Jewellers, model makers and school workshops keep asking us for a way to cut sheet metal cleanly. They use snips or a piercing saw now and end up with curled strips and rough edges. I'd like us to make a bench guillotine shear worked by a hand lever, about 1,000 a year. It should take sheet at least 150 mm wide, up to 1.5 mm in brass, copper, silver or aluminium and 0.75 mm in mild steel. Strips should come off flat and free of burrs, down to foil. The heaviest cut shouldn't need more than 200 N at the grip.

People cut batches, so they need to repeat lengths from 3 to 130 mm without marking out, and longer sheet must still go through. They also need 45 degree mitres right across a strip. Benches are 600 mm deep, often with a shelf 750 mm above the top, and our customers bolt things down with M10. One person has to carry it in, so keep it under 20 kg.

Reckon on a hundred cuts a day for ten years in a dry workshop. These people don't own a surface grinder, so one dull edge mustn't mean buying a new blade. The opening where the sheet goes in should be 6 mm at most, to keep fingers out, and the lever has to stay wherever it's let go. I need the build cost at about 250 euros, assembled.

The designer's answer:

**Getting 5,400 N out of one hand**

The heaviest cut sets everything, so I start there. Brass shears at about 250 MPa. A blade parallel to the sheet would need 150 × 1.5 × 250 = 56 kN, which is hopeless by hand. A sloped blade cuts only a short length at a time, and its force is t²τ / (2 tan α), or 281 N / tan α for 1.5 mm brass. At 3 degrees that is about 5,400 N. The 0.75 mm steel needs only about a third of it.

The simplest shear is a hinged blade with the handle on its end. With the hand 494 mm from the pivot, 200 N gives 659 N at the far side of a 150 mm sheet. The blade would then have to meet the sheet at about 23 degrees, which pushes the sheet away and curls the strip. So the blade goes on a vertical slide and keeps its slope. At 2 degrees the force rises to 8,100 N. At 4 degrees it falls to 4,000 N, but the stroke grows by 3 mm and narrow strips twist more. I take 3 degrees, because flat strips are the point of the product.

The slope uses 170 × sin 3° = 8.9 mm of stroke. With 3.5 mm of opening and a little overlap, that makes 13.2 mm. A rack and pinion drives it at a constant ratio, which suits a force that hardly changes along the cut. The pinion is module 2 with 12 teeth, so its pitch radius is 12 mm and the stroke takes 63 degrees of lever. Fifteen teeth would raise the hand force by a quarter. Ten would bring the root down to 17 mm diameter, inside the 20 mm journal beside it; with twelve it is 21 mm. So few teeth would be undercut, hence a profile shift of 0.5.

The shaft needs 5,400 × 0.012 = 65 N m before friction. With it I estimate 90 N m in mid-blade and 98 N m beside the fence. Its weakest place in twist is the 16 mm square that takes the lever: 98,000 / (0.2 × 16³) = 120 MPa. The pinion overhangs its bearings, so the front bush carries 13.7 kN, or 46 MPa over 20 × 15 mm. Lined plain bushes suit slow, heavy, occasional turning. Pinion and rack are case hardened, since I estimate 1,480 MPa on the tooth flanks.

A lever pulled toward the user would finish 390 mm forward of its shaft, over the table and the work. I run the shaft front to back and swing the lever sideways behind the frame. It is 546 mm long on a shaft 150 mm above the bench, so it peaks at 696 mm, under the shelf with 54 mm left for knuckles. At 521 mm it would need 98 / 0.469 = 209 N beside the fence, which is too much. The 18 mm bar sees 198 × 415 = 82 N m where it leaves its block, or 143 MPa. S355 carries that once, but the weld there must still be checked for fatigue.

Left alone, the lever could drift. A disc spring presses two thrust rings onto the bush flanges with 950 N and brakes the shaft.

**Two edges 0.08 mm apart**

For 1.5 mm sheet the blades should pass about 5% of its thickness apart, and foil needs less. Machining frame, slide and blades to hold that by themselves would eat the budget. So the lower blade's seat lies 0.3 mm toward the user, and six M5 screws push the blade off it, toward the upper one. On its seat the gap is 0.38 mm, safely clear; the screws close it to 0.08 mm. Each blade screw pulls the blade onto the pair of gap screws astride it. Channels under the table let a key reach them.

Cutting force goes into full-length shoulders. The cut is about 29 mm long at any moment, so the ledge sees 5,400 / (29 × 8) = 23 MPa. The blades are D2 at 60 HRC, 170 × 18 × 8 mm, ground square and countersunk on both sides. One part serves in both places and has four edges to turn.

The slide is 16 mm C45 plate. It runs between ways in the frame, two hardened guide strips and a gib, with about 0.04 mm of play. Pins in slots end the stroke both ways.

**Holding, squaring and measuring the sheet**

A sloped blade tips the sheet, so a clamp bar travels with the slide. It hangs 2.5 mm above the table and the blade 3.5 mm, so the bar lands first. Its two springs give 2 × 3.4 × 7.5 = 51 N on landing and about 134 N at the bottom. The low bar is also the finger guard. Above it the bracket closes on the bar, from 13.5 mm down to 2.8 mm, and would pinch a finger. A folded steel guard on the cover therefore encloses both, from 1 mm above the fence up to the gear cover, and leaves at most 4.5 mm beside the slide. Four screws free it, to reach the upper blade and the front bench bolts. They also clamp the guide strips, so it goes back on before the next cut. Not yet guarded is the slide's top edge, which closes on the cover from 15.2 mm to 2 mm as the lever returns; the cover must be changed to shut fingers out there.

The fence turns about a screw just beyond the blade's left end, and its bolt runs in an arc slot in the table. Behind, a carriage slides on a dovetail rail with a rule. Its stop bar must work close to the blade, where the slide comes down on it. It is therefore hinged, and a spring lifts it again. For long sheet the carriage slides off.

**Making a thousand**

Bolted plates would avoid a pattern, but ways, bed and shaft bore would then depend on joints. A sand-cast iron frame puts them in one piece, and a thousand a year pays for the pattern. It asks for draft, fillets and raised lands, so that little beyond the fitting faces is milled. The open window keeps the weight down and lets the offcut drop.

The slide, clamp bar and carriage are milled. Guide strips, gib, rail and stop bar start as flat bar, and the rail bracket as standard angle. Table, cover, guard and rule are laser cut. Bushes, pins, rings, disc spring and standard screws are bought.

Bushes, stop pins, gap screws and lower blade go into the frame first, then the shaft from the front. Gib and finished slide follow, then guide strips, cover, hold-down, table, fence and guard. The back stop goes on behind, and the lever last, over its thrust ring and disc spring.

**What it delivers**

- Width: met, 167 mm from the fence to the end of the upper edge, against 150.
- Thickness: to be tested. The forces are worked out for 1.5 mm brass; 0.75 mm steel needs less.
- Flat, clean edges down to foil: to be tested, but thin foil will fold into a 0.08 mm gap. For foil the user closes it with the gap screws as far as the slide's play allows, and that setting is to be tried. But 0.04 mm of play is too much for the thinnest foil, so a closer slide has to be worked out.
- 200 N at the grip: missed by estimate in half-hard brass, to be tested in softer. I estimate 170 to 190 N in mid-blade and 98 / 0.494 = 198 N beside the fence, where the off-centre load jams the slide against its sides. That leaves almost no margin, and the force is still to be measured. Half-hard brass, at about 275 MPa, would take about 218 N, so a steeper blade or more leverage is needed before release.
- Lengths: met, 2 to 150 mm against 3 to 130, and longer with the stop off.
- Mitres: to be tested. The fence swings left to 46 degrees, because in a slot that ended at 45 a bolt neck of 5.5 mm instead of 5 would stop it 0.3 degrees short. A tick on the table sets 45 degrees. Swung right beyond about 8 degrees, the fence guides corner cuts only.
- Bench: met, 486 mm deep and about 540 mm while the carriage comes off, against 600; 696 mm high, against 750; four 12 mm holes for M10. The front bolts are under the table, which must come off, with the guard, to reach them.
- Mass: met, about 17.5 kg against 20.
- Ten years, 250,000 cuts: to be tested. The clamp springs reach an estimated 985 MPa, and the gib's top end is also highly stressed. Both, like the lever's weld, need a fatigue sum first, and a stronger part if they fail it.
- Dull edges: met, four per blade.
- Sheet opening: met in front, against 6 mm, at 2.5 mm under the clamp bar, or 3.3 mm at the lead-in chamfer. Beside the bar's right end a gap about 7.5 mm wide and 9.5 mm high would stay open, so the cover reaches 5 mm lower there and leaves 4.5 mm. Missed behind, where fingers can reach the blades; a guard that still lets strips, stop and long sheet through has to be worked out, and will add cost.
- Lever stays put: to be tested. I estimate 1.3 N m of braking against at most 1.2 N m.
- Cost: not costed; quotes have to be set against the 250 euros before release. The cast frame, gap screws, shared blade and stock sections serve it.

The rear guard, the changed cover, the closer slide and the lower hand force are not yet in the model that follows, and hold up its release.

design.py (build123d, millimetres) builds the pieces and their assembly, and ends with product, the parts list, where each made piece names the folder of its shop programs. Part 1 of 2:

FILE: design.py
"""Hand-lever bench guillotine shear, 160 mm. The sheet is fed along +x; +y is the user's left; x = 0 is the lower blade's front face."""
from math import acos, cos, degrees, pi, radians, sin, sqrt, tan

from build123d import *


# Screws: pitch, clearance hole, cap head, cap key, countersunk key, set screw key
PITCH = {3: 0.5, 4: 0.7, 5: 0.8, 6: 1, 8: 1.25}
CLEAR = {3: 3.4, 5: 5.5, 8: 8.4}
CAP_HEAD = {5: 8.5, 8: 13}
CAP_KEY = {5: 4, 8: 6}
SUNK_KEY = {3: 2, 5: 3}
SET_KEY = {5: 2.5, 6: 3}
SUNK_HEAD = 2.24  # ISO 10642 head, in diameters
M5_BORE = 9  # counterbore for a cap head
TAP_DEEP, DRILL_DEEP = 11.5, 14  # blind holes in the frame
PRESS, PRESS_LIGHT, SLIP = 0.03, 0.02, 0.03  # reamed under and over a bought pin

# Frame
DRAFT, EDGE_R, CORNER_R = 1, 3, 12
FRAME_W, FRAME_H, FRAME_BACK = 234, 193, 48
FOOT_X, FOOT_H, BED_Z, LAND_INSET = -50, 44.5, 46, 5
LUG_X, LUG_W, LUG_H = 84, 27, 22
ARCH_W, ARCH_H = 84, 8
WINDOW_W, WINDOW_Z, BED_BACK, MOUTH_W = 178, 64, 9, 181  # the offcut's way out
THROAT_W, THROAT_Z = 194, 27  # lets the cutter run past the ends of the blade's ledge
POCKET_X, POCKET_Y, POCKET_L, POCKET_W, POCKET_Z = -27, 47, 76, 26, 18  # under the table
NOTCH_Y, NOTCH_W, NOTCH_Z = 76, 11, 24
CHANNELS, CHANNEL_W, CHANNEL_Z = (-58, 0, 58), 40, 34  # a key reaches the gap screws under the table
BENCH_D = 12  # ISO 273 coarse, for M10
BENCH_HOLES = [(x, s * y) for x, y in ((68, (FRAME_W - LUG_W) / 2), (POCKET_X, 62)) for s in (-1, 1)]
WAY_W = 178
RELIEF_W, RELIEF_X = 120, 31  # between the ways, at the window's top
AXIS_Z, BOSS_D, BOSS_X, SPOT_D, SPOT_X = 150, 50, 75, 33, 43  # pinion bearing
PAD_W, PAD_H, PAD_Z, PAD_X = 56, 42, 93, 50  # back stop seat
SEAT_R, SEAT_X = 10, -0.3  # ends of the blade's seat; its face stands back, so that the gap can be set both ways

# Table and fence
TABLE_T, TABLE_W, TABLE_BACK, TABLE_R = 4, 224, -0.5, 170
TABLE_Z = BED_Z + TABLE_T
TABLE_HOLE, TABLE_RECESS = 6.6, 0.5
TABLE_SINK = 5 * SUNK_HEAD + 2 * TABLE_RECESS
TABLE_SCREWS = [(-12, -95), (-38, -95), (-25, 93), (-38, 95)]  # the fence, swung left, uncovers the left pair
PIVOT = (-6.5, 92)
SLOT_R, SLOT_W = 157, 5.7
FENCE_LEFT, FENCE_RIGHT = 46, 60  # a degree past the mitre, for a bolt with a thick neck
FENCE_L, FENCE_W, FENCE_T, NOSE_R = 185, 20, 6, 6
TICK_STEP, TICK_FROM, TICK_W, TICK_DEEP = 5, 110, 0.3, 0.3
TICKS = [(a, 144 if a % 15 == 0 else 138 if a % 10 == 0 else 130) for a in range(-45, FENCE_RIGHT + 1, TICK_STEP)]
PIVOT_D, PIVOT_HEAD, PIVOT_HEAD_H, PIVOT_L, PIVOT_SLOT = 6, 8, 2, 3.8, 1.5
PIVOT_BORE, PIVOT_SINK, FENCE_HOLE, UNDER_SINK = 8.5, 2.3, 5.2, 7.8
PIVOT_THREAD, PIVOT_NECK, PIVOT_NECK_L = 3.9, 3, 1.1  # M4 in the table alone, so that table and fence lift off as one
NUT_D, NUT_H, NUT_RIM, NUT_NECK, NUT_FOOT, NUT_FOOT_H = 16, 10, 4, 9, 14, 1.5
NECK = 5  # square of the DIN 603 bolt

# Blades, slide and guides
BLADE_L, BLADE_H, BLADE_T, BLADE_PITCH = 170, 18, 8, 65  # ground square, for four sharp edges
RAKE, FEED_GAP, BLADE_GAP, PLAY = 3, 3.5, 0.08, 0.04  # the cut runs from the right toward the fence
EDGE_DROP, BLADE_LET = 0.1, 0.2  # the lower blade lies under the table's level, the upper one behind the slide's face
GIB_ROOM, GIB_T, GIB_W, GIB_L, GIB_DIMPLE, GIB_DIMPLE_D = 6, 5.6, 15, 120, 1, 6.2
OIL_X, OIL_R, OIL_DEEP = -3, 1, 0.6  # oil groove down the gib's face
GIB_SCREW_X, GIB_SCREW_Z, GIB_SCREW_L, GIB_LOCK_L = 19, (84, 162), 16, 6
GIB_Y = GIB_ROOM - GIB_T - WAY_W / 2
CUT_Y = GIB_ROOM / 2  # middle of slide and blades
SLIDE_W, SLIDE_T, SLIDE_TOP = WAY_W - GIB_ROOM - PLAY, 16, 188
SLIDE_X = BLADE_T + BLADE_GAP - BLADE_LET
GUIDE_X, WAY_X = SLIDE_X - PLAY / 2, SLIDE_X + SLIDE_T + PLAY / 2
LOWER_Z = TABLE_Z - EDGE_DROP - BLADE_H / 2
UPPER_Z = TABLE_Z + FEED_GAP + BLADE_L / 2 * sin(radians(RAKE)) + BLADE_H / 2
BLADE_PROUD, BLADE_RECESS = 2, 0.2  # the edge below the slide; the screws' heads below the face
BLADE_SINK = 5 * SUNK_HEAD + 2 * BLADE_RECESS
BLADE_HOLES = [-BLADE_PITCH, 0, BLADE_PITCH]
GAP_SCREWS = [CUT_Y + u + v for u in BLADE_HOLES for v in (-8, 8)]  # they set the gap: each blade screw draws the blade onto the pair astride it
GUIDE_W, GUIDE_T, GUIDE_L, GUIDE_Y = 25, 4.5, 121, 90
GUIDE_Z = SLIDE_TOP - 1 - GUIDE_L / 2
GIB_DIMPLES = [(GIB_SCREW_X - SLIDE_X - SLIDE_T / 2, z - GUIDE_Z) for z in GIB_SCREW_Z]
SCREW_Y, SCREW_Z, TOP_SCREW_X = 94, (74, 124, 174), 25.5
COVER_T, COVER_W, COVER_OPEN, COVER_Z, COVER_R, COVER_HOLE, COVER_ROOM = 3, 206, 154, 59.5, 4, 7, 0.5
COVER_X = GUIDE_X - GUIDE_T - COVER_T
FLANGE_FRONT, FLANGE_BACK, COVER_NOTCH_W, COVER_NOTCH_H = 11, 33.5, 164, 12
COVER_LIP_W, COVER_LIP_H = 7.5, 5  # keeps fingers out beside the clamp bar's right end
LID_W, LID_H, LID_T, LID_R, LID_PITCH, LID_TAP = 59, 43, 3, 5, (47, 32), 7.5
PORT_W, PORT_H = 28, 22  # greasing port behind the gear cover
PIN_D, PIN_L, PIN_Y, PIN_Z, PIN_PROUD, PIN_SLOT, PIN_TIGHT = 12, 24, 71, 120, 7, 12.6, 0.01  # stroke stops, a light press in the iron

# Drive: rack and pinion to ISO 53
MODULE, TEETH, SHIFT, PRESSURE, BACKLASH, PINION_W = 2, 12, 0.5, 20, 0.06, 25
PITCH_R, TOOTH = MODULE * TEETH / 2, pi * MODULE
TIP_R, ROOT_R = PITCH_R + (1 + SHIFT) * MODULE, PITCH_R - (1.25 - SHIFT) * MODULE
SWING = 63
STROKE = PITCH_R * radians(SWING)
RACK_L, RACK_W, RACK_T, RACK_R, RACK_FLOOR = 46, 20, 25, 5, 6
RACK_Y, RACK_Z = -PITCH_R - SHIFT * MODULE, AXIS_Z + TOOTH  # middle of its pitch line
RACK_HOLES, RACK_SINK = [(-10, -8), (-10, 8)], 5.5
GEAR_ROOM = 48  # width of the slide's pocket
RECESS, RECESS_X, RECESS_Y = (30, 66, 11), SLIDE_X + RACK_FLOOR + RACK_T + 1, RACK_Y + MODULE - RACK_W / 2  # the rack's run in the frame
SHAFT_D, SHAFT_FIT, SQUARE, SQUARE_ROUND, SHAFT_TAP = 20, 0.03, 16, 18.5, 18  # journal 20 f7
BUSH_D, BUSH_L, BUSH_FLANGE, BUSH_WALL = 23, 16.5, 30, 1.5  # ISO 3547, seat 23 H7
SHIM_D, SHIM_T, UNDERCUT_D, UNDERCUT_W = 28, 2, 19.5, 1.5  # DIN 988 rings take the thrust; the grinding wheel's run-out
DISC_D, DISC_BORE, DISC_T, DISC_H = 40, 20.4, 1, 1.5  # DIN 2093 C, 2.3 high when free: its 950 N on the bushes' flanges brake the lever
PINION_X = SPOT_X - BUSH_WALL - SHIM_T - PINION_W

# Lever
LEAN, LEVER_L, BAR_D, SOCKET_D = 18, 546, 18, 18.02
BLOCK_R, BLOCK_L, BLOCK_T, SOCKET, WELD_BEVEL = 26.5, 79, 25, 40, 2
BLOCK_X = BOSS_X + BUSH_WALL + SHIM_T + DISC_H
SQUARE_AT = BLOCK_X - PINION_X
SHAFT_L = SQUARE_AT + BLOCK_T - 0.5
WASHER_D, WASHER_T = 23, 4  # DIN 6340
GRIP_L, GRIP_D, GRIP_END_D, GRIP_END_L, GRIP_FLANGE, GRIP_FLANGE_T, GRIP_CAP, GRIP_BORE = 104, 30, 33, 17, 45, 3.5, 5, 17.6
PANEL_FROM, PANEL_L, PANEL_DEEP, HATCH, FLUTE_R, FLUTES = 8, 77, 0.8, 2.5, 0.5, (-18, 0, 18)
GRIP_RINGS = (PANEL_FROM - 1.5, PANEL_FROM + PANEL_L + 2)
BAR_FROM = BLOCK_L - SOCKET + 1
BAR_L = LEVER_L - GRIP_CAP - BAR_FROM

# Hold-down
STUD_X, STUD_Y, STUD_D, STUD_L, STUD_THREADS = -8.5, 50, 5, 53, (5.2, 17)
CLAMP_GAP, CLAMP_T, CLAMP_W, CLAMP_L, CLAMP_FRONT, CLAMP_END, CLAMP_EDGE = 2.5, 10.5, 16, 166, 122, 3.5, 2.5
CLAMP_Z, CLAMP_LEAD = TABLE_Z + CLAMP_GAP, 0.8
BRACKET_Z, BRACKET_L, BRACKET_W, BRACKET_H, BRACKET_R, BRACKET_Y, BRACKET_FOOT, BRACKET_SINK = 83.5, 114, 16, 14, 5, 40, 12, 5
CLAMP_RUN = BRACKET_Z - BRACKET_H / 2 - CLAMP_Z - CLAMP_T
SEAT_D, CLAMP_SEAT, BRACKET_SEAT, EYE_D = 10, 5, 11, 5.3  # spring seats
SPRING_D, WIRE, COILS, SPRING_FREE = 9.5, 1.2, 11, 37
SPRING_Z = CLAMP_Z + CLAMP_T - CLAMP_SEAT
SPRING_L = BRACKET_Z - BRACKET_H / 2 + BRACKET_SEAT - SPRING_Z
BRASS_D, BRASS_H, BRASS_WAIST, BRASS_BAND = 7.8, 4, 7, 3  # two nuts lock each other hub to hub
GUARD_T, GUARD_ROOM, GUARD_Z, GUARD_TOP = 1.5, 2, 57, 136  # from just above the fence to the gear cover's lower edge
GUARD_X, GUARD_Y = STUD_X - CLAMP_W / 2 - GUARD_ROOM, CLAMP_L / 2 + GUARD_ROOM  # its inside
GUARD_W, GUARD_FOOT, GUARD_LIP, GUARD_LIP_W = 202, 60.5, 3, 150

# Back stop
RAIL_X, RAIL_END, RAIL_Z, RAIL_W, RAIL_H = 54, 294, 58, 30, 15
SCALE_X, SCALE_L, SETTING, LEAST = 116, 150, 58, 2  # read at the carriage's rear face
RULE_L, RULE_W, RULE_T, RULE_R, RULE_ROOM, RULE_TICK = 153, 12.5, 0.8, 1.5, 0.1, 0.15
RULE = Location((SCALE_X, RULE_T - RAIL_W / 2, 0), (90, 0, 0))  # let into the rail's side
SCALE = [(mm, 0, 5 if mm % 10 == 0 else 4 if mm % 5 == 0 else 2.5) for mm in range(SCALE_L + 1)]
SCALE += [(k * IN / 8, RULE_W - (5 if k % 8 == 0 else 2.5), RULE_W) for k in range(int(8 * SCALE_L / IN) + 1)]
ANGLE_LEG, ANGLE_T, ANGLE_L, ANGLE_Y, ANGLE_Z, RAIL_SCREWS = 50, 6, 50, 16, 24, (70, 86)
DOVE_W, DOVE_H, DOVE_ANGLE, DOVE_PLAY, TONGUE_L, TONGUE_H = 12, 4, 60, 0.2, 36.5, 3.6  # dovetail guide under the rail
CAR_L, CAR_TOP, HEEL_L = 55, RAIL_Z - PLAY, 8
CHEEK_Y, CHEEK_T, CHEEK_H = RAIL_W / 2 + 1.5, 8, 10
TAIL, HINGE_Z, HINGE_D, HINGE_L, KNUCKLE_W, KNUCKLE_H, DIP = 5.5, 52.5, 4, 26, 10, 10, 8  # under 16 of setting the blade pushes the stop down
FORK_L, FORK_W, FORK_R = 11, KNUCKLE_W + 0.2, 4.5
HINGE_X, CAR_FRONT = SCALE_X + SETTING - TAIL, TAIL - CAR_L
LOCK_X, LOCK_Z, LOCK_L, LOCK_TIP = CAR_FRONT + TONGUE_L / 2, CAR_TOP + CHEEK_H / 2, 12, 1
DOWEL_D, DOWEL_WALL, DOWEL_PITCH, END_PIN_L, RAIL_PIN_L = 4, 0.8, 34, 20, 16  # ISO 8752; the front pin also stops the carriage
DOWELS = [SCALE_X + LEAST - CAR_L - DOWEL_D / 2 + x for x in (0, DOWEL_PITCH)]
STOP_RANGE = [LEAST - SETTING, RAIL_END - HINGE_X - CAR_FRONT]  # it slides off at the rear for long sheets
HOLDER_Z, HOLDER_H, HEAD_X, HEAD_L, HEAD_W, HEAD_R = 47, 16, -58, 18, 62, 9.5
CAR_Z = HINGE_Z + TAIL * sin(radians(DIP)) - (HINGE_Z - HOLDER_Z) * cos(radians(DIP))
LIFT_X, LIFT_D, LIFT_WIRE, LIFT_COILS, LIFT_FREE = -28, 10, 1.1, 5, 23  # the spring that holds the stop up
WELL_X, WELL_D, WELL_HOLE, WELL_ROOF = LIFT_X - 0.5, 15, 7.6, 2.5
SHOULDER_L = 20  # ISO 7379
SHOULDER_STEPS = [(5, -9.5), (3.86, -2.4), (6, 0), (5.64, SHOULDER_L - 2), (10, SHOULDER_L), (0, SHOULDER_L + 4.5)]  # thread, neck, shoulder, relief, head
LIFT_L = HOLDER_Z - WELL_ROOF - CAR_Z + SHOULDER_L
ROD_D, ROD_L, ROD_Y, ROD_HOLE = 8, 90, 21, 8.1
ROD_Z = HOLDER_Z - HOLDER_H / 2
STOP_X, STOP_L, STOP_H, STOP_T, STOP_RISE = BLADE_T + SETTING, 168, 22, 10, 3  # reaches past the fence's face

LOW = (Align.CENTER, Align.CENTER, Align.MIN)
HIGH = (Align.CENTER, Align.CENTER, Align.MAX)
SIDES = (-1, 1)
SLOPE = tan(radians(DRAFT))


def across(x, y=0, z=0):
    """A plane that faces the rear; its x and y are the product's y and z."""
    return Plane((x, y, z), (0, 1, 0), (1, 0, 0))


def facing(point, way):
    return Plane(point, z_dir=way).location


def corners(pitch):
    return [(a * pitch[0] / 2, b * pitch[1] / 2) for a, b in ((-1, -1), (1, -1), (1, 1), (-1, 1))]


def tapped(d, deep=TAP_DEEP, drilled=DRILL_DEEP):
    """The room of a blind tapped hole, down from z = 0."""
    core = (d - PITCH[d]) / 2
    with BuildPart() as room:
        with BuildSketch(Plane.XZ):
            Polygon((0, 0), (0, -drilled - 0.6 * core), (core, -drilled), (core, -deep), (d / 2, -deep), (d / 2, 0), align=None)
        revolve(axis=Axis.Z)
    return room.part


def frame_side(lug):
    """The casting seen from the side: foot, upright and, for the cheeks, the rear lug."""
    front = [((z - BED_Z) * SLOPE, z) for z in (FRAME_H, FOOT_H)]
    toe = [(FOOT_X - 1, FOOT_H), (FOOT_X - 1, 0)] if lug else [(FOOT_X + FOOT_H * SLOPE, FOOT_H), (FOOT_X, 0)]
    heel = [(LUG_X + 1, 0), (LUG_X + 1, LUG_H), (FRAME_BACK - LUG_H * SLOPE, LUG_H)] if lug else [(FRAME_BACK, 0)]
    with BuildSketch(Plane.XZ) as side:
        Polygon(*heel, (FRAME_BACK - FRAME_H * SLOPE, FRAME_H), *front, *toe, align=None)
        for z, r in ((FRAME_H, EDGE_R + 1), (FOOT_H, 1), (LUG_H, EDGE_R))[:3 if lug else 2]:
            fillet([v for v in side.vertices() if abs(v.Y - z) < 0.01 and -1 < v.X < FRAME_BACK], r)
    return side.sketch


def frame_body(stock=0):
    """The casting's outside with its pockets; stock is added on the table land, boss and pad."""
    with BuildPart() as body:
        with BuildSketch():
            with Locations(((FOOT_X + LUG_X) / 2, (FRAME_W - LUG_W) / 2)):
                RectangleRounded(LUG_X - FOOT_X, LUG_W, CORNER_R)
        extrude(amount=FRAME_H + 1, taper=DRAFT)
        extrude(frame_side(True), FRAME_W, both=True, mode=Mode.INTERSECT)
        fillet([e for e in body.edges() if e.bounding_box().min.Z > 1 and e.bounding_box().size.Y < LUG_W / 2], EDGE_R)
        mirror(about=Plane.XZ)
        extrude(frame_side(False), (FRAME_W - LUG_W) / 2, both=True)
        with BuildSketch(Plane.XY.offset(FOOT_H)) as land:
            Rectangle(-FOOT_X - LAND_INSET, FRAME_W - 2 * LAND_INSET, align=(Align.MAX, Align.CENTER))
            fillet(land.vertices().group_by(Axis.X)[0], CORNER_R - LAND_INSET)
            Rectangle(BED_BACK, FRAME_W - 2 * LAND_INSET)
        extrude(amount=BED_Z - FOOT_H + stock, taper=30)
        with BuildSketch(Plane.XY.offset(POCKET_Z)):
            with Locations([(POCKET_X, s * POCKET_Y) for s in SIDES]):
                RectangleRounded(POCKET_W - 2, POCKET_L - 2, 2 * EDGE_R)
        extrude(amount=BED_Z - POCKET_Z + stock + 1, taper=-2 * DRAFT, mode=Mode.SUBTRACT)
        fillet([e for f in body.faces().filter_by(Plane.XY) if abs(f.center().Z - POCKET_Z) < 0.01 for e in f.edges()], 2)
        with BuildSketch(Plane.XY.offset(CHANNEL_Z)):
            with Locations([(POCKET_X + POCKET_W / 2 - 2, y) for y in CHANNELS]):
                Rectangle(-FOOT_X, CHANNEL_W, align=(Align.MAX, Align.CENTER))
        extrude(amount=BED_Z - CHANNEL_Z + stock + 1, taper=-2 * DRAFT, mode=Mode.SUBTRACT)
        with BuildSketch(across(SPOT_X, 0, AXIS_Z)):
            Circle(BOSS_D / 2)
        extrude(amount=BOSS_X - SPOT_X + stock)
        with BuildSketch(across(SPOT_X, 0, PAD_Z)):
            RectangleRounded(PAD_W, PAD_H, EDGE_R)
        extrude(amount=PAD_X - SPOT_X + stock)
        back = next(f for f in body.faces() if f.center().X > SPOT_X and f.inner_wires())
        fillet([e for w in back.inner_wires() for e in w.edges()], 2.5)
        with BuildSketch(Plane.XY.offset(WINDOW_Z)):
            RectangleRounded(2 * RELIEF_X, RELIEF_W, EDGE_R)
        extrude(amount=FRAME_H, taper=-DRAFT, mode=Mode.SUBTRACT)
    return body.part


def frame_window():
    """The cored room: feed opening, the drop behind the bed and the arch under it."""
    with BuildPart() as room:
        with BuildSketch(across(0)):
            Rectangle(WINDOW_W, 2 * WINDOW_Z)
            with Locations((CUT_Y, THROAT_Z)):
                RectangleRounded(THROAT_W, WINDOW_Z - THROAT_Z, EDGE_R, align=LOW[1:])
        extrude(amount=FRAME_BACK)
        Box(2 * BED_BACK, FRAME_W, 2 * WINDOW_Z, mode=Mode.SUBTRACT)
        with BuildSketch(across(-0.2, 0, (BED_Z + WINDOW_Z) / 2)) as mouth:
            Rectangle(MOUTH_W, WINDOW_Z - BED_Z)
            fillet(mouth.vertices().group_by(Axis.Y)[-1], EDGE_R)
        extrude(amount=2 * BED_BACK)
        with BuildSketch(across(FOOT_X)):
            RectangleRounded(ARCH_W, 2 * ARCH_H, ARCH_H - 1)
        extrude(amount=BED_BACK - FOOT_X)
    return room.part


def blade_seat():
    """The lower blade's seat, seen along x; its ledge carries the cutting force."""
    with BuildSketch() as seat:
        with Locations((CUT_Y, LOWER_Z - BLADE_H / 2 + SEAT_R)):
            SlotCenterToCenter(BLADE_L + 1, 2 * SEAT_R)
    return seat.sketch


def make_frame():
    rebate = COVER_W + 2 * COVER_ROOM
    with BuildPart() as frame:
        add(frame_body())
        add(frame_window(), mode=Mode.SUBTRACT)
        with Locations((0, 0, BED_Z + BLADE_T)):  # slideway
            Box(2 * WAY_X, WAY_W, FRAME_H, align=LOW, mode=Mode.SUBTRACT)
        with BuildSketch(across(GUIDE_X, 0, COVER_Z - COVER_ROOM)):  # rebates for guide strips and cover
            RectangleRounded(rebate, FRAME_H, COVER_R + COVER_ROOM, align=LOW[1:])
        extrude(amount=-GUIDE_X, mode=Mode.SUBTRACT)
        with BuildSketch(Plane.XY.offset(FRAME_H)):
            RectangleRounded(2 * (FLANGE_BACK + COVER_ROOM), rebate, COVER_R + COVER_ROOM)
        extrude(amount=-COVER_T, mode=Mode.SUBTRACT)
        extrude(across(SEAT_X) * blade_seat(), BED_BACK - SEAT_X, mode=Mode.SUBTRACT)
        with BuildSketch(across(FOOT_X)):
            with Locations([(s * NOTCH_Y, BED_Z) for s in SIDES]):
                SlotOverall(2 * (BED_Z - NOTCH_Z), NOTCH_W, rotation=90)
        extrude(amount=POCKET_X - FOOT_X, mode=Mode.SUBTRACT)
        with BuildSketch(across(RECESS_X, RECESS_Y, AXIS_Z)):
            RectangleRounded(*RECESS)
        extrude(amount=RELIEF_X - RECESS_X, mode=Mode.SUBTRACT)
        with Locations(across(SPOT_X, 0, AXIS_Z)):
            Cylinder(SPOT_D / 2, SPOT_X, align=HIGH, mode=Mode.SUBTRACT)
        with Locations(facing((SPOT_X, 0, AXIS_Z), (-1, 0, 0)), facing((BOSS_X, 0, AXIS_Z), (1, 0, 0))):
            CounterSinkHole(BUSH_D / 2, BUSH_D / 2 + BUSH_WALL, counter_sink_angle=90)
        with Locations([across(WAY_X, s * PIN_Y, PIN_Z) for s in SIDES]):
            Hole((PIN_D - PIN_TIGHT) / 2, PIN_L - PIN_PROUD + 1)
        with Locations(BENCH_HOLES):
            Hole(BENCH_D / 2, BED_Z)
        with Locations([facing((GIB_SCREW_X, -FRAME_W / 2, z), (0, -1, 0)) for z in GIB_SCREW_Z]):
            Hole(3, FRAME_W - WAY_W)
        with Locations([across(0, y, LOWER_Z) for y in GAP_SCREWS + [CUT_Y + u for u in BLADE_HOLES]]):
            Hole(2.5, -POCKET_X)
        with Locations(*[(x, y, BED_Z) for x, y in TABLE_SCREWS], *[facing((GUIDE_X, s * SCREW_Y, z), (-1, 0, 0)) for s in SIDES for z in SCREW_Z]):
            add(tapped(5), mode=Mode.SUBTRACT)
        with Locations([across(PAD_X, s * ANGLE_Y, RAIL_Z + RAIL_H + ANGLE_Z) for s in SIDES]):
            add(tapped(5), mode=Mode.SUBTRACT)
        with Locations([(TOP_SCREW_X, s * SCREW_Y, FRAME_H - COVER_T) for s in SIDES]):
            add(tapped(5), mode=Mode.SUBTRACT)
    return frame.part


UPPER = Location((CUT_Y, UPPER_Z, 0), RAKE)  # the upper blade on the slide's face


def make_slide():
    """Its front face is z = 0; x and y are the product's y and z."""
    with BuildPart() as slide:
        with BuildSketch():
            with Locations((CUT_Y, SLIDE_TOP)):
                Rectangle(SLIDE_W, SLIDE_TOP - TABLE_Z, align=HIGH[1:])
            with Locations(UPPER * Pos(0, BLADE_PROUD - BLADE_H)):
                Rectangle(2 * SLIDE_W, BLADE_H, mode=Mode.SUBTRACT)
            with Locations((0, RACK_Z)):
                RectangleRounded(PORT_W, PORT_H, RACK_R, mode=Mode.SUBTRACT)
        extrude(amount=SLIDE_T)
        with Locations(UPPER):
            Box(2 * SLIDE_W, BLADE_H, 2 * (BLADE_T + BLADE_LET), mode=Mode.SUBTRACT)
            with Locations([(u, 0) for u in BLADE_HOLES]):
                Hole(2.5)
        with BuildSketch(Plane.XY.offset(SLIDE_T)):  # the pocket's ends carry the rack's thrust
            with Locations((RACK_Y + MODULE - RACK_W + GEAR_ROOM / 2, RACK_Z)):
                RectangleRounded(GEAR_ROOM, RACK_L + PLAY, RACK_R - 0.5)
        extrude(amount=RACK_FLOOR - SLIDE_T, mode=Mode.SUBTRACT)
        with BuildSketch(Plane.XY.offset(SLIDE_T)):
            with Locations([(s * PIN_Y, PIN_Z + STROKE / 2) for s in SIDES]):
                SlotOverall(STROKE + PIN_D, PIN_SLOT, rotation=90)
        extrude(amount=-PIN_PROUD - 1, mode=Mode.SUBTRACT)
        with Locations([(s * BRACKET_Y, BRACKET_Z) for s in SIDES] + [(RACK_Y + u, RACK_Z + v) for u, v in RACK_HOLES]):
            Hole(2.5)
        with Locations([facing((u, RACK_Z + v, 0), (0, 0, -1)) for u, v in corners(LID_PITCH)]):
            add(tapped(3, LID_TAP, LID_TAP + 2), mode=Mode.SUBTRACT)
    return slide.part


def make_blade():
    with BuildPart() as blade:
        Box(BLADE_L, BLADE_H, BLADE_T)
        with Locations([facing((u, 0, s * BLADE_T / 2), (0, 0, s)) for u in BLADE_HOLES for s in SIDES]):
            CounterSinkHole(CLEAR[5] / 2, BLADE_SINK / 2, counter_sink_angle=90)
    return blade.part


def make_guide_strip():
    with BuildPart() as strip:
        Box(GUIDE_W, GUIDE_L, GUIDE_T)
        with Locations([(SCREW_Y - GUIDE_Y, z - GUIDE_Z) for z in SCREW_Z]):
            Hole(CLEAR[5] / 2)
    return strip.part


def make_gib():
    with BuildPart() as gib:
        Box(GIB_W, GIB_L, GIB_T, align=HIGH)
        with Locations(GIB_DIMPLES):
            Hole(GIB_DIMPLE_D / 2, GIB_DIMPLE)
        with Locations((OIL_X, 0, OIL_DEEP - OIL_R - GIB_T)):
            Cylinder(OIL_R, GIB_L, rotation=(90, 0, 0), mode=Mode.SUBTRACT)
    return gib.part


def make_cover():
    with BuildPart() as cover:
        with BuildSketch(Plane.XZ):
            for inset, mode in ((0, Mode.ADD), (COVER_T, Mode.SUBTRACT)):
                with Locations((COVER_X + inset, FRAME_H - inset)):
                    RectangleRounded(FRAME_H, FRAME_H, 2 * COVER_T - inset, align=(Align.MIN, Align.MAX), mode=mode)
        extrude(amount=COVER_W / 2, both=True)
        with BuildSketch(across(0, 0, COVER_Z)):
            RectangleRounded(COVER_W, FRAME_H, COVER_R, align=LOW[1:])
            Rectangle(COVER_NOTCH_W, 2 * COVER_NOTCH_H, mode=Mode.SUBTRACT)  # room for the clamp bar's ends
            with Locations((-COVER_NOTCH_W / 2, 0)):
                Rectangle(COVER_LIP_W, 2 * COVER_LIP_H, align=(Align.MAX, Align.CENTER))
        extrude(amount=FLANGE_BACK, mode=Mode.INTERSECT)
        fillet(cover.edges().filter_by(Axis.Z).group_by(Axis.X)[-1], COVER_R)
        with BuildSketch():
            RectangleRounded(2 * FLANGE_FRONT, COVER_OPEN, COVER_T)
        extrude(amount=FRAME_H, mode=Mode.SUBTRACT)
        with Locations([facing((COVER_X, s * SCREW_Y, z), (-1, 0, 0)) for s in SIDES for z in SCREW_Z[:2]]):  # under the guard
            Hole(COVER_HOLE / 2)
        with Locations([facing((COVER_X, s * SCREW_Y, z), (-1, 0, 0)) for s in SIDES for z in SCREW_Z[2:]] + [Pos(TOP_SCREW_X, s * SCREW_Y, FRAME_H) for s in SIDES]):
            CounterSinkHole(COVER_HOLE / 2, 2.5 * SUNK_HEAD, 2 * COVER_T, 90)
    return cover.part


def make_gear_cover():
    with BuildPart() as lid:
        with BuildSketch():
            RectangleRounded(LID_W, LID_H, LID_R)
        extrude(amount=LID_T)
        with Locations([(u, v, LID_T) for u, v in corners(LID_PITCH)]):
            CounterSinkHole(CLEAR[3] / 2, 1.5 * SUNK_HEAD, counter_sink_angle=90)
    return lid.part


def tooth_gap():
    """One gap of the pinion, about +x."""
    alpha = radians(PRESSURE)
    base = PITCH_R * cos(alpha)
    at_base = (TOOTH / 2 - 2 * SHIFT * MODULE * tan(alpha) + BACKLASH) / (2 * PITCH_R) - tan(alpha) + alpha
    radii = [base + (TIP_R + 0.3 - base) * (k / 6) ** 2 for k in range(7)]
    flank = [Vector(r, 0).rotate(Axis.Z, degrees(at_base + tan(acos(base / r)) - acos(base / r))) for r in radii]
    with BuildSketch() as gap:
        with BuildLine():
            TangentArc((ROOT_R, 0), flank[0], tangent=(0, 1))
            Spline(flank)
            Line(flank[-1], (TIP_R + 1, 0))
            mirror(about=Plane.XZ)
        make_face()
    return gap.sketch


def make_pinion_shaft():
    gap = tooth_gap()
    with BuildPart() as shaft:
        with BuildSketch():
            Circle(TIP_R)
            with PolarLocations(0, TEETH, 180 / TEETH):
                add(gap, mode=Mode.SUBTRACT)
        extrude(amount=PINION_W)
        Cylinder((SHAFT_D - SHAFT_FIT) / 2, SQUARE_AT, align=LOW)
        chamfer(shaft.edges().sort_by(Axis.Z)[-1], 0.4)
        with Locations((0, 0, PINION_W)):
            add(make_ring(SHAFT_D, UNDERCUT_D, UNDERCUT_W), mode=Mode.SUBTRACT)
        with BuildSketch(Plane.XY.offset(SQUARE_AT)):
            Rectangle(SQUARE - PLAY, SQUARE - PLAY, rotation=-LEAN)
            Circle(SQUARE_ROUND / 2, mode=Mode.INTERSECT)
        extrude(amount=SHAFT_L - SQUARE_AT)
        with Locations((0, 0, SHAFT_L)):
            add(tapped(8, SHAFT_TAP, SHAFT_TAP + 4), mode=Mode.SUBTRACT)
    return shaft.part


def rack_outline(stock=0):
    with BuildSketch() as outline:
        with Locations((MODULE - RACK_W / 2, 0)):
            Rectangle(RACK_W, RACK_L + 2 * stock)
        fillet(outline.vertices().group_by(Axis.X)[0], RACK_R)
    return outline.sketch


def make_rack():
    """Its pitch line is the y axis, its teeth point to +x."""
    half = [(x, (TOOTH / 2 + BACKLASH) / 2 + x * tan(radians(PRESSURE))) for x in (MODULE, -1.25 * MODULE)]
    with BuildPart() as rack:
        extrude(rack_outline(), RACK_T)
        with BuildSketch():
            with GridLocations(0, TOOTH, 1, round(RACK_L / TOOTH)):
                Polygon(*half, *[(x, -y) for x, y in half[::-1]], align=None)
        extrude(amount=RACK_T, mode=Mode.SUBTRACT)
        fillet([e for e in rack.edges().filter_by(Axis.Z) if abs(e.center().X - half[1][0]) < 0.01], 0.3 * MODULE)
        with Locations([(u, v, RACK_T) for u, v in RACK_HOLES]):
            CounterBoreHole(CLEAR[5] / 2, M5_BORE / 2, RACK_SINK)
    return rack.part


def block_outline():
    corner = Vector(BLOCK_T / 2, BLOCK_L)
    taper = degrees(acos(corner.X / corner.length) - acos(BLOCK_R / corner.length))
    with BuildSketch() as outline:
        with BuildLine():
            hub = CenterArc((0, 0), BLOCK_R, 180 - taper, 180 + 2 * taper)
            Polyline(hub @ 1, corner, (-corner.X, corner.Y), hub @ 0)
        make_face()
    return outline.sketch


def make_lever_block():
    with BuildPart() as block:
        extrude(block_outline(), BLOCK_T / 2, both=True)
        with Locations(facing((0, BLOCK_L, 0), (0, 1, 0))):  # reamed socket, bevelled for the weld; the bead is not drawn
            CounterSinkHole(SOCKET_D / 2, BAR_D / 2 + WELD_BEVEL, SOCKET, 90)
        Box(SQUARE, SQUARE, BLOCK_T, mode=Mode.SUBTRACT)
    return block.part


def make_lever_bar():
    with BuildPart() as bar:
        Cylinder(BAR_D / 2, BAR_L, align=LOW)
    return bar.part


def grip_body():
    r = GRIP_D / 2
    with BuildPart() as grip:
        with BuildSketch(Plane.XZ) as half:
            Polygon((0, 0), (GRIP_FLANGE / 2, 0), (GRIP_FLANGE / 2, GRIP_FLANGE_T), (r, GRIP_FLANGE_T), (r, GRIP_L - GRIP_END_L), (GRIP_END_D / 2, GRIP_L), (0, GRIP_L), align=None)
            fillet([v for v in half.vertices() if v.X > r or 0 < v.Y < PANEL_FROM], 1.5)
            with Locations([(r, z) for z in GRIP_RINGS]):
                Circle(FLUTE_R, mode=Mode.SUBTRACT)
        revolve(axis=Axis.Z)
        with BuildSketch(Plane.XY.offset(PANEL_FROM)):  # four flat panels, with two ribs between each pair
            with PolarLocations(r, 4, 45):
                Rectangle(2 * PANEL_DEEP, r)
            for angle in FLUTES:
                with PolarLocations(r, 4, angle):
                    Circle(FLUTE_R)
        extrude(amount=PANEL_L, mode=Mode.SUBTRACT)
        with BuildSketch(*[Plane(Rot(0, 0, a) * across(r - PANEL_DEEP - 0.3, 0, PANEL_FROM + PANEL_L / 2).location) for a in range(45, 360, 90)]):
            with GridLocations(0, HATCH, 1, int(PANEL_L / HATCH) - 2):  # the panels' slanted tread
                Rectangle(10, 0.9, rotation=-35)
        extrude(amount=1, mode=Mode.SUBTRACT)
    return grip.part


def make_grip():
    with BuildPart() as grip:
        add(grip_body())
        Hole(GRIP_BORE / 2, GRIP_L - GRIP_CAP)
    return grip.part


def bracket_plan():
    with BuildSketch() as plan:
        RectangleRounded(BRACKET_W, BRACKET_L, BRACKET_R)
        with Locations([(0, s * BRACKET_Y) for s in SIDES]):  # two feet stand on the slide
            Rectangle(SLIDE_X - STUD_X, BRACKET_FOOT, align=(Align.MIN, Align.CENTER))
        fillet([v for v in plan.vertices() if abs(v.X - BRACKET_W / 2) < 0.01 and abs(v.Y) < STUD_Y], BRACKET_R - 0.5)
    return plan.sketch


def make_hold_down_bracket():
    with BuildPart() as bracket:
        extrude(bracket_plan(), BRACKET_H / 2, both=True)
        fillet(bracket.edges().filter_by(Plane.XY), EDGE_R)
        with Locations([facing((0, s * STUD_Y, -BRACKET_H / 2), (0, 0, -1)) for s in SIDES]):
            CounterBoreHole(EYE_D / 2, SEAT_D / 2, BRACKET_SEAT)
        with Locations([facing((-BRACKET_W / 2, s * BRACKET_Y, 0), (-1, 0, 0)) for s in SIDES]):
            CounterBoreHole(CLEAR[5] / 2, M5_BORE / 2, BRACKET_SINK)
    return bracket.part


def make_clamp_bar():
    half = [(CLAMP_W / 2, CLAMP_L / 2), (CLAMP_W / 2 - CLAMP_END, CLAMP_L / 2), (-CLAMP_W / 2, CLAMP_FRONT / 2)]
    with BuildPart() as bar:
        with BuildSketch():
            Polygon(*half, *[(x, -y) for x, y in half[::-1]], align=None)
        extrude(amount=CLAMP_T)
        for level, size in ((-1, CLAMP_EDGE), (0, CLAMP_LEAD)):  # the lower chamfer leads the sheet in
            chamfer(bar.edges().group_by(Axis.Z)[level].sort_by(Axis.X)[:-1], size)
        with Locations([(0, s * STUD_Y, CLAMP_T) for s in SIDES]):
            CounterBoreHole(STUD_D / 2, SEAT_D / 2, CLAMP_SEAT)
    return bar.part


def make_guard():
    """Folded from one sheet round the hold-down; x, y and z are the product's."""
    bar = [(-GUARD_X, GUARD_Y), (STUD_X + CLAMP_W / 2 - CLAMP_END - GUARD_ROOM, GUARD_Y), (GUARD_X, CLAMP_FRONT / 2)]
    with BuildPart() as guard:
        with Locations((COVER_X, 0, GUARD_TOP)):  # box and flanges
            Box(COVER_X - GUARD_X + GUARD_T, 2 * (GUARD_Y + GUARD_T), GUARD_TOP - GUARD_Z, align=(Align.MAX, Align.CENTER, Align.MAX))
            Box(GUARD_T, GUARD_W, GUARD_TOP - GUARD_FOOT, align=(Align.MAX, Align.CENTER, Align.MAX))
        with Locations((COVER_X, 0, GUARD_TOP - GUARD_T)):
            Box(2 * (COVER_X - GUARD_X), 2 * GUARD_Y, GUARD_TOP - GUARD_Z - 2 * GUARD_T, align=HIGH, mode=Mode.SUBTRACT)
        with Locations((COVER_X, 0, GUARD_TOP)):  # the top reaches toward the slide
            Box(2 * GUARD_LIP, GUARD_LIP_W, GUARD_T, align=HIGH)
        with BuildSketch(Plane.XY.offset(GUARD_Z)):  # the clamp bar's way through; the corners beside it stay closed
            Polygon(*bar, *[(x, -y) for x, y in bar[::-1]], align=None)
        extrude(amount=GUARD_T, mode=Mode.SUBTRACT)
        with Locations([facing((COVER_X, s * SCREW_Y, z), (-1, 0, 0)) for s in SIDES for z in SCREW_Z[:2]]):
            Hole(CLEAR[5] / 2)
    return guard.part


def make_pin(d, length):
    with BuildPart() as pin:
        Cylinder(d / 2, length, align=LOW)
        chamfer(pin.edges().filter_by(GeomType.CIRCLE), d / 10)
    return pin.part


def make_stud():
    return make_pin(STUD_D, STUD_L)


def make_ring(outer, inner, length):
    with BuildPart() as ring:
        Cylinder(outer / 2, length, align=LOW)
        Hole(inner / 2)
    return ring.part


def make_spring():
    return make_ring(SPRING_D, SPRING_D - 2 * WIRE, SPRING_L)  # the coil's envelope


def make_brass_nut():
    with BuildPart() as nut:
        Cylinder(BRASS_WAIST / 2, BRASS_H, align=LOW)
        Cylinder(BRASS_D / 2, BRASS_BAND, align=LOW)  # knurled band
        Hole(STUD_D / 2)
    return nut.part


def table_outline():
    """About the fence's pivot."""
    back, right = TABLE_BACK - PIVOT[0], -TABLE_W / 2 - PIVOT[1]
    tip = Vector(-TABLE_R, 0).rotate(Axis.Z, -FENCE_LEFT - 3)
    past = degrees((NECK / 2 - sqrt(SLOT_W**2 - NECK**2) / 2) / SLOT_R)  # the bolt's square meets the slot's round end
    with BuildSketch() as outline:
        with BuildLine():
            Polyline((-TABLE_R, 0), (-TABLE_R, right), (back, right), (back, NOSE_R), tip)
            RadiusArc((-TABLE_R, 0), tip, TABLE_R)
        make_face()
        fillet([v for v in outline.vertices() if v.X < 0 and abs(v.Y) > 1], 4)
        SlotArc(Edge.make_circle(SLOT_R, start_angle=180 - FENCE_LEFT - past, end_angle=180 + FENCE_RIGHT + past), SLOT_W, mode=Mode.SUBTRACT)
    return outline.sketch


def make_table():
    with BuildPart() as table:
        extrude(table_outline(), TABLE_T, (0, 0, 1))
        Hole(2)
        with Locations([(x - PIVOT[0], y - PIVOT[1], TABLE_T) for x, y in TABLE_SCREWS]):
            CounterSinkHole(TABLE_HOLE / 2, TABLE_SINK / 2, counter_sink_angle=90)
        with BuildSketch(Plane.XY.offset(TABLE_T)):  # each tick lies along the fence's face
            for angle, to in TICKS:
                with Locations(Rot(0, 0, angle) * Pos(-(TICK_FROM + to) / 2, -NOSE_R)):
                    Rectangle(to - TICK_FROM, TICK_W)
        extrude(amount=-TICK_DEEP, mode=Mode.SUBTRACT)
    return table.part


def make_fence():
    with BuildPart() as fence:
        with BuildSketch():
            with BuildLine():
                nose = CenterArc((0, 0), NOSE_R, -90, 90 + FENCE_LEFT)
                relief = PolarLine(nose @ 1, FENCE_W - NOSE_R - (nose @ 1).Y, 90 + FENCE_LEFT, length_mode=LengthMode.VERTICAL)
                Polyline(relief @ 1, (-FENCE_L, FENCE_W - NOSE_R), (-FENCE_L, -NOSE_R), nose @ 0)
            make_face()
        extrude(amount=FENCE_T)
        with Locations((0, 0, FENCE_T)):
            CounterBoreHole(PIVOT_D / 2, PIVOT_BORE / 2, PIVOT_SINK)
        with Locations(facing((-SLOT_R, 0, 0), (0, 0, -1))):  # sunk for the longest square neck
            CounterSinkHole(FENCE_HOLE / 2, UNDER_SINK / 2, counter_sink_angle=90)
    return fence.part


def make_pivot_screw():
    with BuildPart() as screw:
        with Locations((0, 0, -PIVOT_THREAD)):
            Cylinder(2, PIVOT_THREAD - PIVOT_NECK_L, align=LOW)
        chamfer(screw.edges().sort_by(Axis.Z)[0], 0.4)
        Cylinder(PIVOT_NECK / 2, PIVOT_NECK_L, align=HIGH)
        Cylinder((PIVOT_D - PLAY) / 2, PIVOT_L, align=LOW)
        with Locations((0, 0, PIVOT_L + PIVOT_HEAD_H)):
            Cylinder(PIVOT_HEAD / 2, PIVOT_HEAD_H, align=HIGH)
            Box(2 * PIVOT_HEAD, PIVOT_SLOT, PIVOT_HEAD_H / 2, align=HIGH, mode=Mode.SUBTRACT)
    return screw.part


def make_fence_nut():
    with BuildPart() as nut:
        Cylinder(NUT_FOOT / 2, NUT_FOOT_H, align=LOW)
        Cylinder(NUT_NECK / 2, NUT_H, align=LOW)
        with Locations((0, 0, NUT_H)):  # knurled rim
            Cylinder(NUT_D / 2, NUT_RIM, align=HIGH)
        Hole(2.5)
    return nut.part


def dovetail(wide, high):
    """Seen along x, with its neck on z = 0."""
    top = wide / 2 + high / tan(radians(DOVE_ANGLE))
    with BuildSketch(Plane.YZ) as section:
        Polygon((-wide / 2, 0), (wide / 2, 0), (top, high), (-top, high), align=None)
    return section.sketch


def rule_outline(room=0):
    """About the scale's zero; the lower half lies outside the rail."""
    with BuildSketch() as outline:
        with Locations((SCALE_L / 2, 0)):
            RectangleRounded(RULE_L + 2 * room, 2 * (RULE_W + room), RULE_R + room)
    return outline.sketch


def make_rail():
    """Its underside is z = 0; x is the product's."""
    with BuildPart() as rail:
        with Locations(((RAIL_X + RAIL_END) / 2, 0)):
            Box(RAIL_END - RAIL_X, RAIL_W, RAIL_H, align=LOW)
        extrude(dovetail(DOVE_W + DOVE_PLAY, DOVE_H), RAIL_END, mode=Mode.SUBTRACT)
        with Locations([(x, 0) for x in RAIL_SCREWS]):
            Hole(2.5)
        with Locations([(x, 0) for x in DOWELS]):
            Hole(DOWEL_D / 2)
        extrude(RULE * rule_outline(RULE_ROOM), RULE_T, mode=Mode.SUBTRACT)
    return rail.part


def make_rule():
    with BuildPart() as rule:
        extrude(rule_outline(), RULE_T)
        split(bisect_by=Plane.ZX)
        with BuildSketch(Plane.XY.offset(RULE_T)):
            for span in {tick[1:] for tick in SCALE}:
                with Locations([tick[:2] for tick in SCALE if tick[1:] == span]):
                    Rectangle(RULE_TICK, span[1] - span[0], align=LOW[1:])
        extrude(amount=-TICK_DEEP, mode=Mode.SUBTRACT)
    return rule.part


def make_rail_bracket():
    with BuildPart() as bracket:
        with BuildSketch(Plane.XZ):
            Rectangle(ANGLE_LEG, ANGLE_T, align=Align.MIN)
            Rectangle(ANGLE_T, ANGLE_LEG, align=Align.MIN)
        extrude(amount=ANGLE_L / 2, both=True)
        with Locations(*[across(0, s * ANGLE_Y, ANGLE_Z) for s in SIDES], *[(x - PAD_X, 0) for x in RAIL_SCREWS]):
            Hole(CLEAR[5] / 2)
        with Locations([(x - PAD_X, 0) for x in DOWELS]):
            Hole(DOWEL_D / 2)
    return bracket.part


def carriage_plan():
    with BuildSketch() as plan:
        with Locations((CAR_FRONT, -RAIL_W / 2)):
            Rectangle(CAR_L, RAIL_W, align=Align.MIN)
            Rectangle(TONGUE_L, RAIL_W / 2 + CHEEK_Y + CHEEK_T, align=Align.MIN)
        fillet(plan.vertices().sort_by_distance((0, 0)).filter_by(lambda v: v.X < 0)[0], TAIL)
    return plan.sketch


def make_carriage():
    """x is counted from the hinge; z is the product's."""
    with BuildPart() as carriage:
        extrude(Pos(0, 0, CAR_Z) * carriage_plan(), CAR_TOP - CAR_Z)
        extrude(Pos(CAR_FRONT, 0, CAR_TOP) * dovetail(DOVE_W, TONGUE_H), TONGUE_L)
        with Locations((CAR_FRONT, CHEEK_Y, CAR_TOP)):
            Box(TONGUE_L, CHEEK_T, CHEEK_H, align=Align.MIN)
        with Locations((CAR_FRONT, -RAIL_W / 2, HOLDER_Z)):  # the holder rests against this heel
            Box(HEEL_L, RAIL_W / 2 + CHEEK_Y + CHEEK_T, CAR_Z - HOLDER_Z, align=Align.MIN)
        with BuildSketch():
            RectangleRounded(2 * FORK_L, FORK_W, FORK_R)
        extrude(amount=CAR_TOP, mode=Mode.SUBTRACT)
        with Locations((LIFT_X, 0, CAR_Z)):
            Hole(2.5)
        with Locations(facing((LOCK_X, CHEEK_Y + CHEEK_T, LOCK_Z), (0, 1, 0))):
            Hole(2.5, CHEEK_T)
        with Locations(facing((0, RAIL_W / 2, HINGE_Z), (0, 1, 0))):
            Hole((HINGE_D + SLIP) / 2, HINGE_L + 1.5)
    return carriage.part


def make_rod_holder():
    """x is counted from the hinge; z is the product's."""
    with BuildPart() as holder:
        with BuildSketch(Plane.XY.offset(HOLDER_Z)) as plan:
            with Locations((HEAD_X, 0)):
                RectangleRounded(HEAD_L, HEAD_W, 1)
                Rectangle(TAIL - HEAD_X, RAIL_W, align=(Align.MIN, Align.CENTER))
            fillet([v for v in plan.vertices() if v.X < 0 and abs(v.Y) < ROD_Y], HEAD_R)
        extrude(amount=-HOLDER_H)
        with Locations((0, 0, HOLDER_Z)):
            Box(2 * TAIL, KNUCKLE_W, KNUCKLE_H, align=LOW)
        with Locations(facing((0, 0, HINGE_Z), (0, 1, 0))):
            Hole((HINGE_D - PRESS_LIGHT) / 2)
        with Locations([across(0, s * ROD_Y, ROD_Z) for s in SIDES]):
            Hole(ROD_HOLE / 2)
        with Locations([facing((HEAD_X, s * ROD_Y, ROD_Z), (0, s, 0)) for s in SIDES]):
            Cylinder(2.5, HOLDER_H, align=LOW, mode=Mode.SUBTRACT)
        with Locations(facing((WELL_X, 0, HOLDER_Z - HOLDER_H), (0, 0, -1))):
            CounterBoreHole(WELL_HOLE / 2, WELL_D / 2, HOLDER_H - WELL_ROOF)
    return holder.part


def make_stop_spring():
    return make_ring(LIFT_D, LIFT_D - 2 * LIFT_WIRE, LIFT_L)  # the coil's envelope


def make_stop_bar():
    with BuildPart() as bar:
        Box(STOP_L, STOP_H, STOP_T, align=LOW)
        with Locations([(s * ROD_Y - CUT_Y, -STOP_RISE) for s in SIDES]):
            Hole((ROD_D - PRESS) / 2)
    return bar.part


def make_screw(kind, d, length):
    """ISO 4762 "cap", ISO 10642 "sunk" or ISO 4026 "set" screw."""
    top, key = {"cap": (d, CAP_KEY), "sunk": (0, SUNK_KEY), "set": (0, SET_KEY)}[kind]
    with BuildPart() as screw:
        Cylinder(d / 2, length, align=HIGH)
        chamfer(screw.edges().sort_by(Axis.Z)[0], min(0.12 * d, 0.6))
        if kind == "cap":
            Cylinder(CAP_HEAD[d] / 2, d, align=LOW)
            chamfer(screw.edges().sort_by(Axis.Z)[-1], d / 10)
        if kind == "sunk":
            Cone(d / 2, SUNK_HEAD * d / 2, (SUNK_HEAD - 1) * d / 2, align=HIGH)
        with BuildSketch(Plane.XY.offset(top)):
            RegularPolygon(key[d] / 2, 6, major_radius=False)
        extrude(amount=-0.7 * key[d], mode=Mode.SUBTRACT)
    return screw.part


def make_bush():
    with BuildPart() as bush:
        Cylinder(BUSH_D / 2, BUSH_L - BUSH_WALL, align=HIGH)
        chamfer(bush.edges().sort_by(Axis.Z)[0], 0.4)
        Cylinder(BUSH_FLANGE / 2, BUSH_WALL, align=LOW)
        Hole(SHAFT_D / 2)
    return bush.part


def make_fence_bolt():
    """DIN 603 M5 x 30."""
    with BuildPart() as bolt:
        with Locations((0, 0, -5.5)):
            Sphere(8.5)
        split(bisect_by=Plane.XY)
        Box(NECK, NECK, 3.5, align=HIGH)
        with Locations((0, 0, -3.5)):
            Cylinder(2.5, 26.5, align=HIGH)
        chamfer(bolt.edges().sort_by(Axis.Z)[0], 0.5)
    return bolt.part


def make_wing_screw():
    """DIN 316 M5, with a brass tip that spares the rail."""
    with BuildPart() as screw:
        Cylinder(2.5, LOCK_L, align=HIGH)
        chamfer(screw.edges().sort_by(Axis.Z)[0], 0.5)
        Cylinder(1.5, LOCK_L + LOCK_TIP, align=HIGH)
        Cone(5.5, 4.5, 6.5, align=LOW)
        with BuildSketch(Plane.XZ) as wing:
            Polygon((2, 1), (13, 5), (13, 13), (6, 13), (2, 6), align=None)
            fillet([v for v in wing.vertices() if v.X > 2], 4)
            mirror(about=Plane.YZ)
        extrude(amount=1.4, both=True)
    return screw.part


def make_shoulder_screw():
    with BuildPart() as screw:
        with BuildSketch(Plane.XZ) as half:
            for (d, low), (_, high) in zip(SHOULDER_STEPS, SHOULDER_STEPS[1:]):
                with Locations((0, low)):
                    Rectangle(d / 2, high - low, align=Align.MIN)
            chamfer([half.vertices().group_by(Axis.Y)[k].sort_by(Axis.X)[-1] for k in (0, -1)], 0.45)
        revolve(axis=Axis.Z)
        with BuildSketch(screw.faces().sort_by(Axis.Z)[-1]):
            RegularPolygon(1.5, 6, major_radius=False)
        extrude(amount=-2.4, mode=Mode.SUBTRACT)
    return screw.part

def make_spring_pin(length):
    with BuildPart() as pin:
        Cylinder(DOWEL_D / 2, length, align=HIGH)
        chamfer(pin.edges().filter_by(GeomType.CIRCLE), 0.75, DOWEL_WALL / 2)
        Hole(DOWEL_D / 2 - DOWEL_WALL)
        Box(0.12 * DOWEL_D, DOWEL_D, length, align=(Align.CENTER, Align.MAX, Align.MAX), mode=Mode.SUBTRACT)
    return pin.part


def make_disc_spring():
    with BuildPart() as disc:
        with BuildSketch(Plane.XZ):
            Polygon((DISC_D / 2, 0), (DISC_D / 2, DISC_T), (DISC_BORE / 2, DISC_H), (DISC_BORE / 2, DISC_H - DISC_T), align=None)
        revolve(axis=Axis.Z)
    return disc.part


if __name__ == "__main__":
    FRONT, BACK, UP, DOWN, LEFT, RIGHT = [-1, 0, 0], [1, 0, 0], [0, 0, 1], [0, 0, -1], [0, 1, 0], [0, -1, 0]
    lever = across(BLOCK_X + BLOCK_T / 2, 0, AXIS_Z).location * Rot(0, 0, -LEAN)
    upper = across(SLIDE_X).location * UPPER
    flip = Rot(0, 180, 0)
    studs = [(STUD_X, s * STUD_Y) for s in SIDES]
    gib_screws = [facing((GIB_SCREW_X, GIB_Y + GIB_DIMPLE - GIB_SCREW_L, z), RIGHT) for z in GIB_SCREW_Z]
    bolt = (PIVOT[0] - SLOT_R, PIVOT[1])
    lock = (HINGE_X + LOCK_X, RAIL_W / 2 + LOCK_L + LOCK_TIP, LOCK_Z)
    lift = (HINGE_X + LIFT_X, 0)
    blade, strip = make_blade(), make_guide_strip()
    sunk_m5x16, cap_m5x16 = make_screw("sunk", 5, 16), make_screw("cap", 5, 16)
    assembly = Compound(children=[
        Location() * make_frame(),  # Frame-1
        *[facing((x, 0, AXIS_Z), way) * make_bush() for x, way in ((SPOT_X, FRONT), (BOSS_X, BACK))],  # Bush
        *[across(WAY_X - PIN_PROUD, s * PIN_Y, PIN_Z).location * make_pin(PIN_D, PIN_L) for s in SIDES],  # Stop pin
        across(BLADE_T / 2, CUT_Y, LOWER_Z).location * blade,  # Blade-1
        upper * Pos(0, 0, BLADE_LET + BLADE_T / 2) * blade,  # Blade-2
        *[facing((BLADE_T - BLADE_RECESS, CUT_Y + u, LOWER_Z), BACK) * sunk_m5x16 for u in BLADE_HOLES],  # Lower blade screw
        *[upper * Pos(u, 0, BLADE_LET + BLADE_RECESS) * flip * make_screw("sunk", 5, 14) for u in BLADE_HOLES],  # Upper blade screw
        *[facing((-12, y, LOWER_Z), FRONT) * make_screw("set", 5, 12) for y in GAP_SCREWS],  # Gap screw
        across(PINION_X, 0, AXIS_Z).location * make_pinion_shaft(),  # Pinion shaft-1
        *[across(x, 0, AXIS_Z).location * make_ring(SHIM_D, SHAFT_D + 2 * SLIP, SHIM_T) for x in (PINION_X + PINION_W, BOSS_X + BUSH_WALL)],  # Thrust ring
        facing((BLOCK_X, 0, AXIS_Z), FRONT) * make_disc_spring(),  # Disc spring-1
        across(SLIDE_X).location * make_slide(),  # Slide-1
        across(SLIDE_X + RACK_FLOOR, RACK_Y, RACK_Z).location * make_rack(),  # Rack-1
        *[facing((SLIDE_X + RACK_FLOOR + RACK_T - RACK_SINK, RACK_Y + u, RACK_Z + v), BACK) * make_screw("cap", 5, 25) for u, v in RACK_HOLES],  # Rack screw
        Location((SLIDE_X + SLIDE_T / 2, GIB_Y, GUIDE_Z), (90, 0, 0)) * make_gib(),  # Gib-1
        *[place * make_screw("set", 6, GIB_SCREW_L) for place in gib_screws],  # Gib screw
        *[place * Pos(0, 0, GIB_LOCK_L) * make_screw("set", 6, GIB_LOCK_L) for place in gib_screws],  # Gib lock screw
        across(GUIDE_X - GUIDE_T / 2, GUIDE_Y, GUIDE_Z).location * strip,  # Guide strip-1
        across(GUIDE_X - GUIDE_T / 2, -GUIDE_Y, GUIDE_Z).location * flip * strip,  # Guide strip-2
        Location() * make_cover(),  # Cover-1
        *[facing((COVER_X, s * SCREW_Y, z), FRONT) * sunk_m5x16 for s in SIDES for z in SCREW_Z[2:]],  # Cover screw
        *[Pos(TOP_SCREW_X, s * SCREW_Y, FRAME_H) * make_screw("sunk", 5, 12) for s in SIDES],  # Top screw
        across(SLIDE_X, 0, RACK_Z).location * flip * make_gear_cover(),  # Gear cover-1
        *[facing((SLIDE_X - LID_T, u, RACK_Z + v), FRONT) * make_screw("sunk", 3, 8) for u, v in corners(LID_PITCH)],  # Gear cover screw
        lever * make_lever_block(),  # Lever block-1
        lever * facing((0, BAR_FROM, 0), LEFT) * make_lever_bar(),  # Lever bar-1
        lever * facing((0, LEVER_L - GRIP_L, 0), LEFT) * make_grip(),  # Grip-1
        facing((BLOCK_X + BLOCK_T, 0, AXIS_Z), BACK) * make_ring(WASHER_D, CLEAR[8], WASHER_T),  # Hub washer-1
        facing((BLOCK_X + BLOCK_T + WASHER_T, 0, AXIS_Z), BACK) * make_screw("cap", 8, 16),  # Hub screw-1
        Pos(STUD_X, 0, BRACKET_Z) * make_hold_down_bracket(),  # Hold-down bracket-1
        *[facing((STUD_X - BRACKET_W / 2 + BRACKET_SINK, s * BRACKET_Y, BRACKET_Z), FRONT) * make_screw("cap", 5, 30) for s in SIDES],  # Bracket screw
        Pos(STUD_X, 0, CLAMP_Z) * make_clamp_bar(),  # Clamp bar-1
